To: Clutch design
Subject: Kick-off, direct clutch drum for the small-car automatic transaxle

The four-speed transaxle needs a direct clutch: an oil-applied wet clutch in a rotating drum. It locks the turbine shaft to the gear train in the upper gears. We need 300,000 a year, at no more than €18 each, complete and tested.

**Duty**
- Turbine torque is up to 200 N m, to be held at 0.9 MPa of apply pressure.
- Line pressure peaks at 1.5 MPa.
- The clutch must let go at any speed up to 7,000 rpm.
- For smooth shifts, it should begin to stroke below 0.1 MPa.
- It runs in transmission fluid at 80 to 120 °C.
- It must last 200,000 km without adjustment.

**Room and mass**
- The casing bore round the drum is 130 mm. Keep at least 1.5 mm of air all round.
- Length is at most 60 mm from the front thrust face to the rear.
- Mass is at most 1.6 kg.

**Neighbours (depths are measured back from the front thrust face)**
- Turbine shaft: spline to DIN 5480, 18 mm, module 1, 16 teeth.
- Thrust washer on the front face: 25 to 34 mm in diameter.
- Oil-feed support, entering from the rear: its sealing rings need a hard 30 mm bore. Apply oil leaves between the rings, 32.5 mm deep.
- Lubricating oil at 0.1 MPa leaves the shaft 3 to 7 mm deep.
- The gear train's driven sleeve enters from the front and reaches 22 mm deep. It has a bore of 82 mm and 32 outer teeth, 93 mm over the tips and 88 mm at the roots. The teeth are 3.7 mm wide at the tips and 6 mm wide at 88.4 mm diameter.

Processes and suppliers are open. Please come back with a layout, the numbers behind it, and a plain list of anything that misses.

---

**What the clutch has to survive**

Three cases size it: 200 N m held at 0.9 MPa, 1.5 MPa in the apply chamber, and release at 7,000 rpm. The third is the awkward one. Oil left behind the piston is thrown outward and keeps pressing after the valve has vented.

I assume a friction coefficient of 0.12 in oil. Heights below are from the drum's rear plane; the thrust face is at 51 mm.

**Six rubbing faces inside 127 mm**

The sleeve's 93 mm teeth set the inside of the plates and the casing sets the outside. Linings from 96 to 115 mm diameter have a mean friction radius of 52.9 mm. Three friction plates give six faces: 6 × 0.12 × 52.9 = 38 N m per kN of clamp.

Two plates would be cheaper and lighter. Grown to the 127 mm limit, they give 25.5 N m per kN. The piston must go in past the drum's inward splines, so its bore can't exceed about 118 mm, or 9,860 mm². At 0.9 MPa, less 1,180 N for springs and balance oil, that holds about 196 N m, so three plates it is.

The piston seals on a 110 mm bore and a 37 mm hub, an area of 8,430 mm². At 0.9 MPa it makes 7,585 N. Springs and residual balance oil take 1,180 N, and 6.4 kN remains, or 244 N m.

**Springs inside the sleeve**

Stacking piston, springs and plates in line is simple. With these springs the plates would start at 48 mm and the drum would be about 66 mm long. Instead the springs stand inside the sleeve, under an 80 mm cup, and the piston's skirt reaches round them to the plates. The drum is 51 mm long.

**Letting go at 7,000 rpm**

With oil of 850 kg/m³, the vented chamber pushes with πρω²(R² − r²)²/4. For R = 55 mm and a level at the 15 mm feed radius, that is 2,810 N.

Springs alone would need more than 2,810 N of preload. The piston would start above 0.33 MPa, and the clutch would hold less than 182 N m at 0.9 MPa.

So I put oil on the other side too. The cup is a balance plate whose lip seals inside the piston's skirt, at R = 52.4 mm. Its bore sets the oil level at 17.65 mm, and this oil pushes back with 2,130 N. The springs face the remaining 680 N.

Twelve springs of 11.4 N/mm, 34.3 mm free and 27 mm fitted, give 1,000 N. The 0.1 MPa starting target would allow 843 N, only 163 N above the oil. I estimate the drag of the spread lips at over 120 N, so that leaves about 40 N for spring tolerance. I put release first, which leaves the later start open for the buyer.

**Feeding the balance room without filling it**

One 2.5 mm hole (4.9 mm²) meters lubricating oil through the hub into a groove, which keeps it open at any angle of the plate. Surplus leaves over a 1 mm chamfer into three recesses in the balance plate, with an estimated 17.4 mm² of passage. Two restrictions in series leave 0.1/(1 + (17.4/4.9)²) = 0.007 MPa, about 56 N on the piston.

A small snap ring in the hub holds the plate. It sits 0.7 mm deep, and three lugs stand 0.3 mm outside it, so it cannot spread out of its groove at speed.

**A corrugated drum on a hard hub**

A drum machined from a forging has a closed floor, so its inner splines could not be broached through. They would have to be slotted tooth by tooth, which is slow for 300,000 a year. I draw the drum from 2 mm S355 strip and form the wall into 32 splines, ironed to 1.6 mm. They run out on a 35° cone to the smooth cylinder in which the piston slides. Hoop stress there is 1.5 × 55/2 = 41 MPa. Sixteen slots in the crests let cooling oil out.

The hub needs hard faces for the shaft spline and the sealing rings, so it is a separate forging in 16MnCr5. The spline carries 23.5 kN on 16 × 16 × 0.9 = 230 mm², or 102 MPa. The drum's floor rests on a soft collar and is laser-welded to it. It dips round the hub to keep the weld 8.5 mm from the hardened length.

**Plates and the ring that stops them**

At 1.5 MPa the clamp is 11.5 kN, and 12.2 kN at full speed. I rate the pack at 13.6 kN.

The piston touches the first separator on a rim only 1 mm wide. Separators of 3.5 mm would spread that load and soak up shift heat well, but they weigh 0.34 kg and bring the clutch to 1.78 kg. Even 1.8 mm would leave it at 1.61 kg, so I make them 1.6 mm. The piston's rim stands at 28.9 mm, to keep the first friction plate on the sleeve, and the drum's wall ends at 47.2 mm, 3.8 mm short of the thrust face. Friction plates are 0.8 mm steel with 0.4 mm of paper on each face. The paper is cut as eight segments: a full ring would use only 24% of its square of paper, while a segment fills 70% of its rectangle. The gaps serve as oil grooves.

The backing plate bears on a 4 × 1.6 mm snap ring. The ring's groove is cut 1 mm into the inward splines only. With the ring's gap deducted, about 145 mm² carries 13.6 kN at 94 MPa.

Released clearance is 0.9 mm, set by choosing the backing plate's flange in 0.1 mm steps. Lips and springs allow 2.6 mm of travel. The other 1.7 mm covers 0.28 mm of wear on each face.

**Made mostly from strip**

- Drum, piston and balance plate are S355 pressings. Only the drum's rim, groove and seat and the piston's rim are turned.
- Seals are FKM, for the hot fluid, vulcanised to the piston and balance plate. That saves loose rings and their grooves.
- Separators, cores and backing plate are blanked from C45. The backing plate is also turned, hardened and ground.
- Spring retainers come off a progressive die in DC01.
- Springs and snap rings are coiled from bought spring wire, and the linings are cut from bought aramid friction paper. The large ring is coiled 4 mm oversize so that it presses into its groove.

**Building it**

1. Weld hub to drum, wash and leak-test.
2. Push the oiled piston home through a guide sleeve.
3. Set in the springs, already staked between their two retainers.
4. Press down the balance plate, fit the small ring and let the plate rise round it.
5. Load separators and friction plates alternately, then the backing plate and large ring.
6. Apply air and read the lift.

**Against the brief**

- Torque: met by calculation, 244 N m new and 235 N m at the end of wear travel. The friction coefficient is to be tested.
- 1.5 MPa: to be tested. I estimate about 210 MPa in the drum and 220 MPa in the piston, against a yield of 355 MPa.
- Release at 7,000 rpm: met by calculation, with 320 N left for spring tolerance and the estimated 120 N or more of lip drag. The drag is to be tested.
- Start below 0.1 MPa: missed, at 0.12 MPa against the springs alone and a little more with balance oil and lip drag. Release needs the stronger springs, so the miss stays open. Weaker springs can't cure it: 843 N less 56 N of balance oil and 120 N of drag is 667 N, under the 680 N of oil they must hold back. So a question to the buyer: will shifts be smooth enough with a start at about 0.14 MPa?
- Casing: met, 126 mm over the crests and 2 mm of air against 1.5 mm. Length: met, 51 mm against 60 mm.
- Mass: not shown to be met. At nominal sizes it is about 1.59 kg: 1.51 kg of plain steel parts, 0.04 kg of springs, 0.03 kg of rubber and 0.01 kg of linings. That is only 0.01 kg inside the limit, and 1% more steel adds 0.015 kg. The mass at the strip's upper thickness limit must be worked out, and the clutch is to be weighed. The thin separators take up less shift heat and bend more over the piston's rim than thick ones, so both need a test.
- Neighbours: met. The sleeve has 1 mm of radial air to the cup and to the plate bores, and its teeth have 0.3 mm of backlash. The washer's face spans 24.5 to 34.4 mm, the oil gallery lies 2.8 to 7.5 mm deep, and the 30 mm feed bore has its ports 32.5 mm deep. The shaft spline is the DIN 5480 size asked for.
- Fluid at 80 to 120 °C and 200,000 km: to be tested.
- Volume: to be tested on the line. Press work, moulding and a forged hub suit it.
- €18: not costed, so not shown. Parts, assembly and testing must be priced before release. The pressed drum, bonded seals and segmented linings serve it.

Three weak spots remain. The ring groove leaves 0.6 mm of wall in the inward splines. The slot ends and spline roots may yield slightly on first full load and speed. The balance plate's recess edges reach an estimated 324 MPa with the clutch released, and pass the yield of 355 MPa at the end of wear travel, where the springs raise the load from 3.13 to 3.48 kN and the stress to about 361 MPa. That plate must change to a stronger strip, such as S420MC, which isn't in the model yet. For the other two, peak stress and fatigue must be worked out, and the wall thickened or the radii enlarged where they fail. All three need a spin and pressure test.

The model that follows can't be released until the buyer has answered on the starting pressure and these points are settled.

design.py (build123d, millimetres) builds the pieces and their assembly, and ends with product, the parts list, where each made piece names the folder of its shop programs. Its other words: bodies: what moves as one, the first standing still; joins: how the copies of a body hold; joints: a tree, each at 0 in the pose drawn; holds_by: the pair that keeps a setting, or hand, or load; stops: copies that meet at the end of a range; followers: pushed along until they touch; springs: their two ends; order: each copy with the way it comes from, and how far; show: about six seconds of the product at work; set: formed after fitting; hosted: borne by the machine named in part_of; part_of: the larger machine; in_place: wound, tied or threaded where it sits; yearly: how many are made in a year; spec: the ratings, loads, sizes and flows of such a product; aside: pushed off its place meanwhile.

FILE: design.py
"""Direct clutch drum of an automatic transaxle: a wet three-plate clutch with a balanced piston."""
from math import acos, cos, degrees, radians, sin, tan

from build123d import *


# Drum; z = 0 is its underside
TEETH = 32
DRUM_T, DRUM_H, WALL_H = 1.6, 51, 47.2  # the hub's thrust face is at DRUM_H, the wall's rim at WALL_H
CREST_R, VALLEY_R, CYLINDER_R = 63, 60.2, 57
FLOOR_T = 2  # floor and cylinder keep the sheet's thickness; the splines are ironed to DRUM_T, which work-hardens them
BORE_R = CYLINDER_R - FLOOR_T
CREST_W, FLANK, SPLINE_FILLET = 5.9, 30, 0.5
CREST_Z, RUN_OUT = 22, 35  # the splines run out on a cone, down to the narrower cylinder in which the piston slides
STEP_Z = CREST_Z - (CREST_R - CYLINDER_R) * tan(radians(RUN_OUT))
SLOT_W, SLOT_L, SLOT_Z = 3.2, 8.7, 34.4
SLOT_ANGLES = [360 / TEETH * k for k in range(1, TEETH, 2)]  # oil slots in every second crest
FLOOR_Z = 11  # the floor rises in a cone, against the oil pressure
WELL_R, WELL_Z, SEAT_D, SEAT_EDGE = 25.5, 4, 40, 0.5  # and sinks again round the hub, which keeps the weld clear of the hub's hard faces
DRUM_FACE = [(WELL_R, WELL_Z, 3.5), (WELL_R, FLOOR_Z, 2), (35, FLOOR_Z, 5), (47.5, 0, 6), (CYLINDER_R, 0, 6), (CYLINDER_R, STEP_Z, 2),
             (70, STEP_Z + (70 - CYLINDER_R) * tan(radians(RUN_OUT)), 0), (70, 65, 0)]  # corners before splines and trimming: r, z, radius

# Clutch pack
PACK_IN_R, FRICTION_R = 47.5, 57.5
SEPARATOR_T, CORE_T, LINING_T, PLATES = 1.6, 0.8, 0.4, 3
PAIR_T = SEPARATOR_T + CORE_T + 2 * LINING_T
OUTER_TOOTH = [(58.3, 7.3), (61, 4.2)]  # flank from root to tip: radius, width; 0.35 of backlash in the drum
CORE_GAP = [(44.2, 6.3), (46.9, 3.6)]  # gap between the inner teeth, which the mating hub fills
TOOTH_FILLET, CORE_ANGLE = 0.7, 1
SEGMENTS, OIL_GROOVE, LINING_IN_R, LINING_FILLET = 8, 2, 48, 1  # the gaps between the lining's segments are its oil grooves
BACKING_T, FLANGE_T, LAND_R, LAND_FILLET, LAND_EDGE = 5.8, 3.5, 52, 0.8, 0.3
# Released, the pack lies on the piston and its clearance is under the snap ring. It is set at
# assembly by choosing the backing plate, whose flange is made in steps of 0.1 about FLANGE_T.
PACK_Z, CLEARANCE = 28.9, 0.9
BACKING_Z = PACK_Z + PLATES * PAIR_T

# Large snap ring, as fitted, and its groove
RING_R, RING_W, RING_T, RING_GAP, RING_ANGLE = 59.6, 4, 1.6, 27, -37.5
RING_SPREAD = 4  # free, it is so much larger across than its groove, and springs itself home
RING_Z = BACKING_Z + FLANGE_T + CLEARANCE
GROOVE_PLAY = 0.1
GROOVE_W, GROOVE_Z = RING_T + GROOVE_PLAY, RING_Z - GROOVE_PLAY
PRY_NOTCH, NOTCH_FILLET = [(-0.9, 0.1), (3.2, 2.4), (3.8, RING_W + 1)], 2  # at one end, for a screwdriver: back along the ring, out from its bore

# Hub; z = 0 is its thrust face, which stands above the drum's rim
HUB_D, MOUTH_D, MOUTH_EDGE, HUB_EDGE, HUB_FILLET = 35, 22, 1.25, 0.3, 0.6
GALLERY_D, GALLERY_Z, LEDGE_Z, LEAD_D, LEAD_Z = 24, -2.8, -7.5, 20, -9  # the gallery takes lubricating oil from the shaft
SPLINE_TEETH, SPLINE_MODULE, SPACE_W, MINOR_D, MAJOR_D = 16, 1, 2.14, 16, 18  # DIN 5480 N18x1x16x9H, for the turbine shaft
LUBE_D, LUBE_Z, LUBE_ANGLE = 2.5, -6, 72  # one hole meters that oil into the balance chamber
LUBE_DIP = 10  # it dips outward, to open under the balance plate
CHANNEL_D, CHANNEL_Z, CHANNEL_W = 32, -11, 5.8  # a groove round its mouth keeps it open at any angle of the balance plate
SPILL_EDGE = 1  # a chamfer on the groove's upper edge lets surplus oil out into the balance plate's recesses
LAND_D, LAND_Z, LAND_LEAD = 37, -23, 4  # the piston's inner lip runs here
COLLAR_D, COLLAR_Z, HUB_L = 45, WELL_Z - DRUM_H, DRUM_H  # welded under the drum's floor
SEAT_Z, SPIGOT_D = COLLAR_Z + FLOOR_T, SEAT_D - 0.04
FEED_D, FEED_Z, TRACK_Z, FEED_MOUTH = 30, -25, -36.5, 33  # hard bore for the oil-feed support's sealing rings, which a cone leads in up to TRACK_Z
RELIEF_W, RELIEF_H = 2, 0.3  # run-outs for the grinding wheel
RELIEF_D = LAND_D - 2 * RELIEF_H
PORT_D, PORT_Z, PORTS = 2.5, -32.5, 3  # apply ports
OIL_WAYS = [(PORT_D, PORT_Z, FEED_D, 0, PORTS), (LUBE_D, LUBE_Z, GALLERY_D, LUBE_DIP, 1)]

# Piston; z = 0 is the underside of its spring seat. Its rim presses the pack at the middle of the linings
PISTON_T, PISTON_Z, SKIRT_R, PISTON_BORE, NECK_Z = 2, 14.8, BORE_R - 0.6, LAND_D + 1, 10
PISTON_FACE = [(21.6, NECK_Z, 2), (22.8, 0, 4), (37, 0, 4), (47, -8, 5), (SKIRT_R, -1.5, 4), (SKIRT_R, 25, 0)]
RIM_Z, CHAMBER_R = PACK_Z - PISTON_Z, SKIRT_R - PISTON_T
RIM_LEAD_W, RIM_LEAD_H = 1, 2.5  # lead-in, 0.5 wider a side than the free balance lip

# Balance plate; z = 0 is its top. Surplus oil spills through its bore and recesses, so the bore sets the oil's level
BALANCE_Z, CUP_R = 48, 40
BALANCE_T, BALANCE_BORE, BRIM_R, BRIM_Z = 2.6, HUB_D + 0.3, CHAMBER_R - 1.2, -22.2  # it bears the springs and 2.1 kN of spinning oil at 7000 rpm
BRIM_UNDER = BRIM_Z - BALANCE_T
BALANCE_FACE = [(CUP_R, 0, 4.5), (CUP_R, BRIM_Z, 3.2), (70, BRIM_Z, 0), (70, -40, 0)]
LUGS, LUG_R, LUG_W, LUG_H, LUG_ARC, LUG_ANGLE = 3, 20.3, 2, 0.8, 25, 55  # they keep the small ring from spreading at speed
RECESS_TOP, RECESS_FLOOR, RECESS_H = (25.2, 33), (20.5, 24), 2  # radius, angle

# Small snap ring and its groove in the hub
CLIP_D, CLIP_W, CLIP_T = 38, 2.2, 1.2
CLIP_GAP, CLIP_ANGLE = 12, 90
CLIP_GROOVE_D, CLIP_GROOVE_W, CLIP_GROOVE_Z = CLIP_D - 2 * CLIP_W, CLIP_T + GROOVE_PLAY, BALANCE_Z - GROOVE_PLAY - DRUM_H

# Bonded seals, drawn as moulded: each slender lip stands LIP_BITE into its bore, and the oil spreads it
SKIN_T, LIP_BITE, HEEL_GAP = 1, 0.5, 0.2
LIP = [(HEEL_GAP, 0), (-LIP_BITE, -3), (0.3, -3.3), (1.3, 0)]  # heel, tip, end, root: away from the bore, down from the root
OUTER_ROOT_Z, HEEL_Z, BOND_R = -3.5, -0.3, 48  # the rubber ends at HEEL_Z on the piston's skirt, and at BOND_R under the balance plate's brim
INNER_LIP = [(LAND_D / 2 + away, NECK_Z - SKIN_T + z) for away, z in LIP]
OUTER_LIP = [(BORE_R - away, OUTER_ROOT_Z + z) for away, z in LIP]
BALANCE_LIP = [(CHAMBER_R - away, BRIM_UNDER - SKIN_T + z) for away, z in LIP]
PADS, PAD_D, PAD_R = 20, 7, 30.5  # buffers, on which the released piston lands
PAD_Z = FLOOR_Z + FLOOR_T - PISTON_Z

# Spring pack: 1000 N at rest. At 7000 rpm the vented oil pushes the piston with 2810 N (level at the feed bore)
# and the balance oil back with 2130 N (level at the balance plate's bore), which leaves 320 N for the lips' drag
SPRINGS, SPRING_R, SPRING_D, WIRE, COILS, SPRING_FREE = 12, 31, 8.4, 1.4, 10, 34.3
RETAINER_T, RETAINER_W, COLLAR_HOLE, COLLAR_H = 0.8, 8.7, 4.6, 1.8
FLARE = 0.4  # every second spring is staked to both retainers, by collars flared over its end coils; that cages the others
SPRING_Z = PISTON_Z + PISTON_T + RETAINER_T
SPRING_L = BALANCE_Z - BALANCE_T - RETAINER_T - SPRING_Z

UP = (Align.CENTER, Align.CENTER, Align.MIN)


def polar(r, angle):
    return r * cos(radians(angle)), r * sin(radians(angle))


def toothed(flank, count=TEETH):
    """The corners of a toothed outline, with a tooth on +x."""
    side = [(r, degrees(w / r / 2)) for r, w in flank]
    tooth = [(r, -a) for r, a in side] + side[::-1]
    return [polar(r, a + 360 / count * k) for k in range(count) for r, a in tooth]


def form(face, inset):
    """The round body that a pressing's face encloses, less inset all over."""
    with BuildPart() as body:
        with BuildSketch(Plane.XZ) as section:
            Polygon((-10, face[0][1]), *[(r, z) for r, z, _ in face], (-10, face[-1][1]), align=None)
            for r, z, radius in face:
                if radius:
                    fillet(section.vertices().sort_by_distance((r, z))[0], radius)
            if inset:
                offset(amount=-inset, kind=Kind.INTERSECTION)
            split(bisect_by=Plane.YZ)
        revolve(axis=Axis.Z)
    return body.part


def drum_form(inset, floor_inset):
    """The drum's outside (insets 0) or inside (insets DRUM_T and FLOOR_T), before trimming."""
    crest, valley = CREST_R - inset, VALLEY_R - inset
    tip, spread = CREST_W / 2 - inset * tan(radians(45 - FLANK / 2)), 4 * tan(radians(FLANK))
    with BuildPart() as splines:
        with BuildSketch(Plane.XY.offset(-1)) as star:
            Circle(valley)
            with PolarLocations(crest, TEETH):
                Polygon((-4, -tip - spread), (0, -tip), (0, tip), (-4, tip + spread), align=None)
            fillet([v for v in star.vertices() if v.distance_to((valley, 0)) > 0.1], SPLINE_FILLET)
        extrude(amount=DRUM_H + 10)
        add(form(DRUM_FACE, floor_inset), mode=Mode.INTERSECT)
    return splines.part


def make_drum():
    with BuildPart() as drum:
        add(drum_form(0, 0))
        add(drum_form(DRUM_T, FLOOR_T), mode=Mode.SUBTRACT)
        split(bisect_by=Plane.XY.offset(WALL_H), keep=Keep.BOTTOM)
        with Locations(Plane.XY.offset(WELL_Z).rotated((180, 0, 0))):
            CounterSinkHole(SEAT_D / 2, SEAT_D / 2 + SEAT_EDGE, 2 * FLOOR_T, 90)
        with Locations((0, 0, GROOVE_Z)):
            Cylinder(RING_R, GROOVE_W, align=UP, mode=Mode.SUBTRACT)
        with BuildSketch(*[Plane.YZ.rotated((0, 0, a)).offset(VALLEY_R) for a in SLOT_ANGLES]):
            with Locations((0, SLOT_Z)):
                SlotOverall(SLOT_L, SLOT_W, rotation=90)
        extrude(amount=5, mode=Mode.SUBTRACT)
    return drum.part


def spline_outline():
    """The hub's involute spline, with a tooth space on +x."""
    def width(d):
        pitch_d, pressure = SPLINE_TEETH * SPLINE_MODULE, radians(30)
        roll = acos(pitch_d * cos(pressure) / d)
        return d * (SPACE_W / pitch_d + tan(pressure) - pressure - tan(roll) + roll)
    return toothed([(d / 2, width(d)) for d in (MINOR_D, (MINOR_D + MAJOR_D) / 2, MAJOR_D)], SPLINE_TEETH)  # two chords a flank


def make_hub():
    outside = [(HUB_D - 2 * HUB_EDGE, 0), (HUB_D, -HUB_EDGE), (HUB_D, LAND_Z + LAND_LEAD), (LAND_D, LAND_Z), (LAND_D, SEAT_Z),
               (SPIGOT_D, SEAT_Z), (SPIGOT_D, COLLAR_Z), (COLLAR_D, COLLAR_Z), (COLLAR_D, -HUB_L)]
    inside = [(FEED_MOUTH, -HUB_L), (FEED_D, TRACK_Z), (FEED_D, FEED_Z), (MINOR_D, FEED_Z), (MINOR_D, LEAD_Z), (LEAD_D, LEDGE_Z),
              (GALLERY_D, LEDGE_Z), (GALLERY_D, GALLERY_Z), (MOUTH_D, GALLERY_Z), (MOUTH_D, -MOUTH_EDGE), (MOUTH_D + 2 * MOUTH_EDGE, 0)]
    with BuildPart() as hub:
        with BuildSketch(Plane.XZ) as section:
            Polygon(*[(d / 2, z) for d, z in outside + inside], align=None)
            for d, z, width in (CLIP_GROOVE_D, CLIP_GROOVE_Z, CLIP_GROOVE_W), (CHANNEL_D, CHANNEL_Z, CHANNEL_W), (RELIEF_D, SEAT_Z, RELIEF_W + HUB_FILLET):
                with Locations((d / 2, z)):
                    Rectangle(CLIP_W, width, align=Align.MIN, mode=Mode.SUBTRACT)
            with Locations((FEED_D / 2 + RELIEF_H, FEED_Z)):
                Rectangle(RELIEF_W, RELIEF_W + HUB_FILLET, align=Align.MAX, mode=Mode.SUBTRACT)
            for d, z in (SPIGOT_D, COLLAR_Z), (RELIEF_D, SEAT_Z), (FEED_D + 2 * RELIEF_H, FEED_Z), (GALLERY_D, LEDGE_Z):
                fillet(section.vertices().sort_by_distance((d / 2, z))[0], HUB_FILLET)
            chamfer(section.vertices().sort_by_distance((HUB_D / 2, CHANNEL_Z + CHANNEL_W))[0], SPILL_EDGE)
        revolve(axis=Axis.Z)
        with BuildSketch():
            Polygon(*spline_outline(), align=None)
        extrude(amount=-HUB_L, mode=Mode.SUBTRACT)
        for d, z, bore, dip, count in OIL_WAYS:
            with Locations((0, 0, z)), PolarLocations(bore / 2, count, LUBE_ANGLE):
                Cylinder(d / 2, bore / 2, rotation=(0, 90 + dip, 0), mode=Mode.SUBTRACT)
    return hub.part


def make_piston():
    with BuildPart() as piston:
        add(form(PISTON_FACE, 0))
        add(form(PISTON_FACE, PISTON_T), mode=Mode.SUBTRACT)
        split(bisect_by=Plane.XY.offset(RIM_Z), keep=Keep.BOTTOM)
        Hole(PISTON_BORE / 2)
        with BuildSketch(Plane.XZ):
            with Locations((CHAMBER_R, RIM_Z)):
                Polygon((0, 0), (0, -RIM_LEAD_H), (RIM_LEAD_W, 0), align=None)
        revolve(axis=Axis.Z, mode=Mode.SUBTRACT)
    return piston.part


def make_piston_seal():
    """One skin on the piston's back, with an inner and an outer lip and buffer pads."""
    with BuildPart() as seal:
        add(form(PISTON_FACE, -SKIN_T))
        Cylinder(OUTER_LIP[-1][0], 2 * RIM_Z, mode=Mode.INTERSECT)
        Hole(PISTON_BORE / 2)
        with BuildSketch(Plane.XZ):
            Polygon((INNER_LIP[-1][0], NECK_Z), (INNER_LIP[0][0], NECK_Z), *INNER_LIP, align=None)
            Polygon((BORE_R - HEEL_GAP, HEEL_Z), *OUTER_LIP, (CHAMBER_R, OUTER_LIP[-1][1]), (CHAMBER_R, HEEL_Z), align=None)
        revolve(axis=Axis.Z)
        with Locations((0, 0, PAD_Z)), PolarLocations(PAD_R, PADS):
            Cylinder(PAD_D / 2, -PAD_Z, align=UP)
        add(form(PISTON_FACE, 0), mode=Mode.SUBTRACT)
    return seal.part


def balance_form(inset):
    """The balance plate's top side (inset 0) or underside (inset BALANCE_T), before trimming."""
    with BuildPart() as recess:
        for (r, angle), z in (RECESS_TOP, 0), (RECESS_FLOOR, -RECESS_H):
            half = angle / 2 + degrees(inset / 2 / r)
            with BuildSketch(Plane.XY.offset(z - inset)):
                with BuildLine():
                    rim = CenterArc((0, 0), r + inset / 5, -half, 2 * half)
                    Polyline(rim @ 1, polar(12, half), polar(12, -half), rim @ 0)
                make_face()
        loft()
    with BuildPart() as lug:
        with BuildSketch(Plane.XY.offset(-inset)):
            with BuildLine(mode=Mode.PRIVATE):
                arc = CenterArc((0, 0), LUG_R, -LUG_ARC / 2, LUG_ARC)
            SlotArc(arc, LUG_W - inset / 4)
        extrude(amount=LUG_H)
        fillet(lug.edges().group_by(Axis.Z)[-1], LUG_H / 2)
    with BuildPart() as body:
        add(form(BALANCE_FACE, inset))
        with PolarLocations(0, LUGS):
            add(lug.part)
        with PolarLocations(0, LUGS, 180 / LUGS):
            add(recess.part, mode=Mode.SUBTRACT)
    return body.part


def make_balance_plate():
    with BuildPart() as plate:
        add(balance_form(0))
        add(balance_form(BALANCE_T), mode=Mode.SUBTRACT)
        Cylinder(BRIM_R, 60, mode=Mode.INTERSECT)
        Hole(BALANCE_BORE / 2)
    return plate.part


def make_balance_seal():
    """A lip round the balance plate's brim, which runs in the piston's skirt."""
    with BuildPart() as seal:
        with BuildSketch(Plane.XZ):
            Polygon((BOND_R, BRIM_Z), (CHAMBER_R - HEEL_GAP, BRIM_Z), *BALANCE_LIP, (BOND_R, BRIM_UNDER - SKIN_T), align=None)
            with Locations((0, BRIM_UNDER)):
                Rectangle(BRIM_R, BALANCE_T, align=Align.MIN, mode=Mode.SUBTRACT)
        revolve(axis=Axis.Z)
    return seal.part


def collar(flare):
    """A drawn collar of the retainer; it shortens as it is flared."""
    inside = [(COLLAR_HOLE / 2, 0), (COLLAR_HOLE / 2, RETAINER_T + WIRE / 2), (COLLAR_HOLE / 2 + flare, RETAINER_T + COLLAR_H - flare / 5)]
    with BuildPart() as tube:
        with BuildSketch(Plane.XZ):
            Polygon(*[(r + RETAINER_T / 2, z) for r, z in inside], *inside[::-1], align=None)
        revolve(axis=Axis.Z)
    return tube.part


def make_retainer(flare=FLARE):
    with BuildPart() as retainer:
        with BuildSketch():
            Circle(SPRING_R + RETAINER_W / 2)
            Circle(SPRING_R - RETAINER_W / 2, mode=Mode.SUBTRACT)
        extrude(amount=RETAINER_T)
        for start, spread in (0, flare), (360 / SPRINGS, 0):
            with PolarLocations(SPRING_R, SPRINGS // 2, start):
                Hole(COLLAR_HOLE / 2)
                add(collar(spread))
    return retainer.part


def make_spring():
    with BuildPart() as spring:
        Cylinder(SPRING_D / 2, SPRING_L, align=UP)
        Hole(SPRING_D / 2 - WIRE)
    return spring.part


def make_separator(thickness=SEPARATOR_T):
    with BuildPart() as plate:
        with BuildSketch() as outline:
            Polygon(*toothed(OUTER_TOOTH), align=None)
            fillet(outline.vertices(), TOOTH_FILLET)
            Circle(PACK_IN_R, mode=Mode.SUBTRACT)
        extrude(amount=thickness)
    return plate.part


def make_backing_plate():
    with BuildPart() as step:
        with BuildSketch(Plane.XZ) as section:
            Polygon((PACK_IN_R, 0), (CREST_R, 0), (CREST_R, FLANGE_T), (LAND_R, FLANGE_T), (LAND_R, BACKING_T), (PACK_IN_R, BACKING_T), align=None)
            fillet(section.vertices().sort_by_distance((LAND_R, FLANGE_T))[0], LAND_FILLET)
            chamfer(section.vertices().group_by(Axis.Y)[-1], LAND_EDGE)
        revolve(axis=Axis.Z)
        add(make_separator(BACKING_T), mode=Mode.INTERSECT)
    return step.part


def make_core():
    with BuildPart() as core:
        with BuildSketch(mode=Mode.PRIVATE) as hole:
            Polygon(*toothed(CORE_GAP), align=None)
            fillet(hole.vertices(), TOOTH_FILLET)
        with BuildSketch():
            Circle(FRICTION_R)
            add(hole.sketch, mode=Mode.SUBTRACT)
        extrude(amount=CORE_T)
    return core.part


def make_lining():
    """One segment, about the plate's centre."""
    half = 180 / SEGMENTS - degrees(OIL_GROOVE / (LINING_IN_R + FRICTION_R))
    with BuildPart() as lining:
        with BuildSketch() as outline:
            Circle(FRICTION_R)
            Circle(LINING_IN_R, mode=Mode.SUBTRACT)
            Polygon((0, 0), polar(2 * FRICTION_R, -half), polar(2 * FRICTION_R, half), align=None, mode=Mode.INTERSECT)
            fillet(outline.vertices().filter_by(lambda v: abs(v.Y) > 1), LINING_FILLET)
        extrude(amount=LINING_T)
    return lining.part


def open_ring(radius, width, thickness, gap):
    """A flat ring that is open by gap degrees about +x."""
    with BuildPart() as ring:
        with BuildSketch(Plane.XZ.rotated((0, 0, gap / 2))):
            with Locations((radius - width, 0)):
                Rectangle(width, thickness, align=Align.MIN)
        revolve(axis=Axis.Z, revolution_arc=360 - gap)
    return ring.part


def notch_corners():
    """The pry notch's corners, about the ring's centre."""
    return [Vector(RING_R - RING_W + out, -back).rotate(Axis.Z, -RING_GAP / 2) for back, out in PRY_NOTCH]


def make_large_ring():
    with BuildPart() as ring:
        add(open_ring(RING_R, RING_W, RING_T, RING_GAP))
        with BuildSketch() as notch:
            Polygon(*notch_corners(), (CREST_R, 0), align=None)
            fillet(notch.vertices().sort_by_distance(notch_corners()[1])[0], NOTCH_FILLET)
        extrude(amount=RING_T, mode=Mode.SUBTRACT)
    return ring.part


def make_small_ring():
    return open_ring(CLIP_D / 2, CLIP_W, CLIP_T, CLIP_GAP)


SEPARATOR_Z = [PACK_Z + PAIR_T * k for k in range(PLATES)]
CORE_Z = [z + SEPARATOR_T + LINING_T for z in SEPARATOR_Z]
SPRING_XY = [polar(SPRING_R, 360 / SPRINGS * k) for k in range(SPRINGS)]

if __name__ == "__main__":
    retainer, spring, separator, core, lining = make_retainer(), make_spring(), make_separator(), make_core(), make_lining()
    linings = [Location((0, 0, z + side), 360 / SEGMENTS * k) for z in CORE_Z for side in (-LINING_T, CORE_T) for k in range(SEGMENTS)]
    assembly = Compound(children=[
        Location() * make_drum(),  # Drum-1
        Location((0, 0, DRUM_H)) * make_hub(),  # Hub-1
        Location((0, 0, PISTON_Z)) * make_piston(),  # Piston-1
        Location((0, 0, PISTON_Z)) * make_piston_seal(),  # Piston seal-1
        Location((0, 0, PISTON_Z + PISTON_T)) * retainer,  # Spring retainer-1
        Location((0, 0, BALANCE_Z - BALANCE_T), (180, 0, 0)) * retainer,  # Spring retainer-2
        *[Location((x, y, SPRING_Z)) * spring for x, y in SPRING_XY],  # Return spring
        Location((0, 0, BALANCE_Z), LUG_ANGLE) * make_balance_plate(),  # Balance plate-1
        Location((0, 0, BALANCE_Z), LUG_ANGLE) * make_balance_seal(),  # Balance seal-1
        Location((0, 0, BALANCE_Z), CLIP_ANGLE) * make_small_ring(),  # Small snap ring-1
        *[Location((0, 0, z)) * separator for z in SEPARATOR_Z],  # Separator plate
        *[Location((0, 0, z), CORE_ANGLE) * core for z in CORE_Z],  # Friction core
        *[place * lining for place in linings],  # Friction lining
        Location((0, 0, BACKING_Z)) * make_backing_plate(),  # Backing plate-1
        Location((0, 0, RING_Z), RING_ANGLE) * make_large_ring(),  # Large snap ring-1
    ])

SPRING_COPIES = [f"Return spring-{k + 1}" for k in range(SPRINGS)]
LININGS = {n: [f"Friction lining-{2 * SEGMENTS * (n - 1) + k + 1}" for k in range(2 * SEGMENTS)] for n in range(1, PLATES + 1)}
ABOVE = {"from": [0, 0, 1], "travel": 50}
AXIS = {"at": [0, 0, 0], "axis": [0, 0, 1]}

product = {
    "name": "Direct clutch drum",
    "yearly": 300000,
    "part_of": "automatic transaxle",
    "pieces": {  # the three pressings in S355 are of the cold-forming strip S355MC
        "Drum": {"folder": "drum", "material": "structural steel S355", "finish": "steel"},
        "Hub": {"folder": "hub", "material": "case-hardening steel 16MnCr5", "finish": "steel"},
        "Piston": {"folder": "piston", "material": "structural steel S355", "finish": "steel"},
        "Piston seal": {"folder": "piston_seal", "material": "rubber FKM", "finish": "black rubber"},
        "Spring retainer": {"folder": "retainer", "material": "steel DC01", "finish": "steel", "set": True},
        "Return spring": {"folder": "spring", "material": "spring steel", "finish": "steel"},
        "Balance plate": {"folder": "balance_plate", "material": "structural steel S355", "finish": "#958768 steel"},
        "Balance seal": {"folder": "balance_seal", "material": "rubber FKM", "finish": "black rubber"},
        "Small snap ring": {"folder": "small_ring", "material": "spring steel", "finish": "blackened steel"},
        "Separator plate": {"folder": "separator", "material": "steel C45", "finish": "steel"},
        "Friction core": {"folder": "core", "material": "steel C45", "finish": "#8a4524 paint"},  # the paint is the linings' phenolic adhesive
        "Friction lining": {"folder": "lining", "material": "card", "finish": "#6b4a2a card"},  # resin-bound aramid friction paper
        "Backing plate": {"folder": "backing_plate", "material": "steel C45", "finish": "steel"},
        "Large snap ring": {"folder": "large_ring", "material": "spring steel", "finish": "#574a44 steel"},
    },
    "bodies": {
        "drum": ["Drum-1", "Hub-1"],  # it spins with the turbine shaft; all motion is given as seen from it
        "piston": ["Piston-1", "Piston seal-1", "Spring retainer-1", *SPRING_COPIES],
        **{f"separator {n}": [f"Separator plate-{n}"] for n in LININGS},
        **{f"friction plate {n}": [f"Friction core-{n}", *LININGS[n]] for n in LININGS},
        "backing plate": ["Backing plate-1"],
    },
    "joins": [
        ["Hub-1", "Drum-1", "weld"],  # oil-tight laser weld, all round the collar
        ["Piston seal-1", "Piston-1", "overmould"],
        ["Balance seal-1", "Balance plate-1", "overmould"],
        *[["Spring retainer-1", copy, "stake"] for copy in SPRING_COPIES[::2]],  # Spring retainer-2 is staked to their other ends in the same stroke
        ["Small snap ring-1", "Hub-1", "snap"],
        ["Large snap ring-1", "Drum-1", "snap"],
        *[[copy, f"Friction core-{n}", "glue"] for n in LININGS for copy in LININGS[n]],  # hot-pressed with phenolic adhesive
    ],
    "joints": [
        # The stroke is that of new plates; lips and springs leave room for 2.6 mm as the linings wear
        {"name": "apply", "type": "slide", "on": "drum", "moves": "piston", **AXIS, "range": [0, CLEARANCE], "holds_by": "load"},
        *[{"name": f"separator {n}", "type": "slide", "on": "drum", "moves": f"separator {n}", **AXIS, "range": [0, CLEARANCE]} for n in LININGS],
        *[{"name": f"slip {n}", "type": "hinge", "on": f"separator {n}", "moves": f"friction plate {n}", **AXIS, "hosted": True} for n in LININGS],
        {"name": "backing", "type": "slide", "on": "drum", "moves": "backing plate", **AXIS, "range": [0, CLEARANCE]},
    ],
    "followers": [  # the plates lie on each other by their weight; in running they float apart in the oil
        {"joint": "separator 1", "between": ["Separator plate-1", "Piston-1"], "toward": -1},
        *[{"joint": f"separator {n + 1}", "between": [f"Separator plate-{n + 1}", LININGS[n][-1]], "toward": -1} for n in range(1, PLATES)],
        {"joint": "backing", "between": ["Backing plate-1", LININGS[PLATES][-1]], "toward": -1},
    ],
    "stops": [
        {"joint": "apply", "at": 0, "between": ["Piston seal-1", "Drum-1"]},
        {"joint": "backing", "at": CLEARANCE, "between": ["Backing plate-1", "Large snap ring-1"]},
    ],
    "springs": [{"copy": copy, "from": ["piston", [x, y, SPRING_Z]], "to": ["drum", [x, y, SPRING_Z + SPRING_L]]} for copy, (x, y) in zip(SPRING_COPIES, SPRING_XY)],
    "order": [
        {"put": ["Drum-1"]},
        {"put": ["Hub-1"], "from": [0, 0, -1], "travel": 50},
        {"group": "piston", "steps": [{"put": ["Piston-1"]}, {"put": ["Piston seal-1"], "in_place": "poured"}]},  # vulcanised on it in the mould
        {"put": ["@piston"], **ABOVE},  # oiled, through a guide sleeve that keeps the outer lip from folding
        {"group": "spring pack", "steps": [{"put": ["Spring retainer-1"]}, {"put": SPRING_COPIES, **ABOVE}, {"put": ["Spring retainer-2"], **ABOVE}]},
        {"put": ["@spring pack"], **ABOVE},
        {"group": "balance plate", "steps": [{"put": ["Balance plate-1"]}, {"put": ["Balance seal-1"], "in_place": "poured"}]},  # vulcanised on it in the mould
        {"put": ["@balance plate"], **ABOVE},  # oiled, through a guide sleeve that stands on the piston's rim
        # The balance plate is pressed down, so that its lugs let the ring spread
        {"put": ["Small snap ring-1"], **ABOVE, "aside": {copy: [0, 0, -1] for copy in ("Balance plate-1", "Balance seal-1", "Spring retainer-2")}},
        *[step for n in LININGS for step in (
            {"put": [f"Separator plate-{n}"], **ABOVE},
            {"group": f"friction plate {n}", "steps": [{"put": [f"Friction core-{n}"]}, {"put": LININGS[n][:SEGMENTS], "from": [0, 0, -1], "travel": 10}, {"put": LININGS[n][SEGMENTS:], **ABOVE}]},
            {"put": [f"@friction plate {n}"], **ABOVE})],
        {"put": ["Backing plate-1"], **ABOVE},
        {"put": ["Large snap ring-1"], **ABOVE},
    ],
    "spec": {
        "size": [2 * CREST_R, 2 * CREST_R, DRUM_H],
        "loads": [{"in": "Drum-1", "bar": 15}, {"on": "Backing plate-1", "newtons": 13600, "way": [0, 0, 1]}],  # highest line pressure; the pack's rating (that pressure clamps it with 11500 N, 12200 N at 7000 rpm)
        "work": [{"drive": "apply", "by": "fluid", "out": "backing", "travel": CLEARANCE, "newtons": 6900}],  # 260 N m on six faces, at 9.5 bar; 212 N m at 8 bar
        "flows": [{"of": "oil", "bar": bar, "in": [*polar(d / 2 + 1, LUBE_ANGLE), DRUM_H + z], "out": [*polar(LAND_D / 2 + 2, LUBE_ANGLE), DRUM_H + z - drop], "bore": 2}
                  for bar, d, z, drop in [(15, FEED_D, PORT_Z, 0), (1, GALLERY_D, LUBE_Z, 2)]],  # apply oil, balance oil
    },
    "show": [
        {"move": {f"slip {n}": 90 for n in LININGS}, "seconds": 2, "steady": True},
        {"move": {"apply": CLEARANCE, **{f"slip {n}": 112.5 for n in LININGS}}, "seconds": 1},
        {"move": {"apply": CLEARANCE}, "seconds": 1},
        {"move": {"apply": 0}, "seconds": 0.5},
        {"move": {f"slip {n}": 180 for n in LININGS}, "seconds": 1.5, "steady": True},
    ],
}
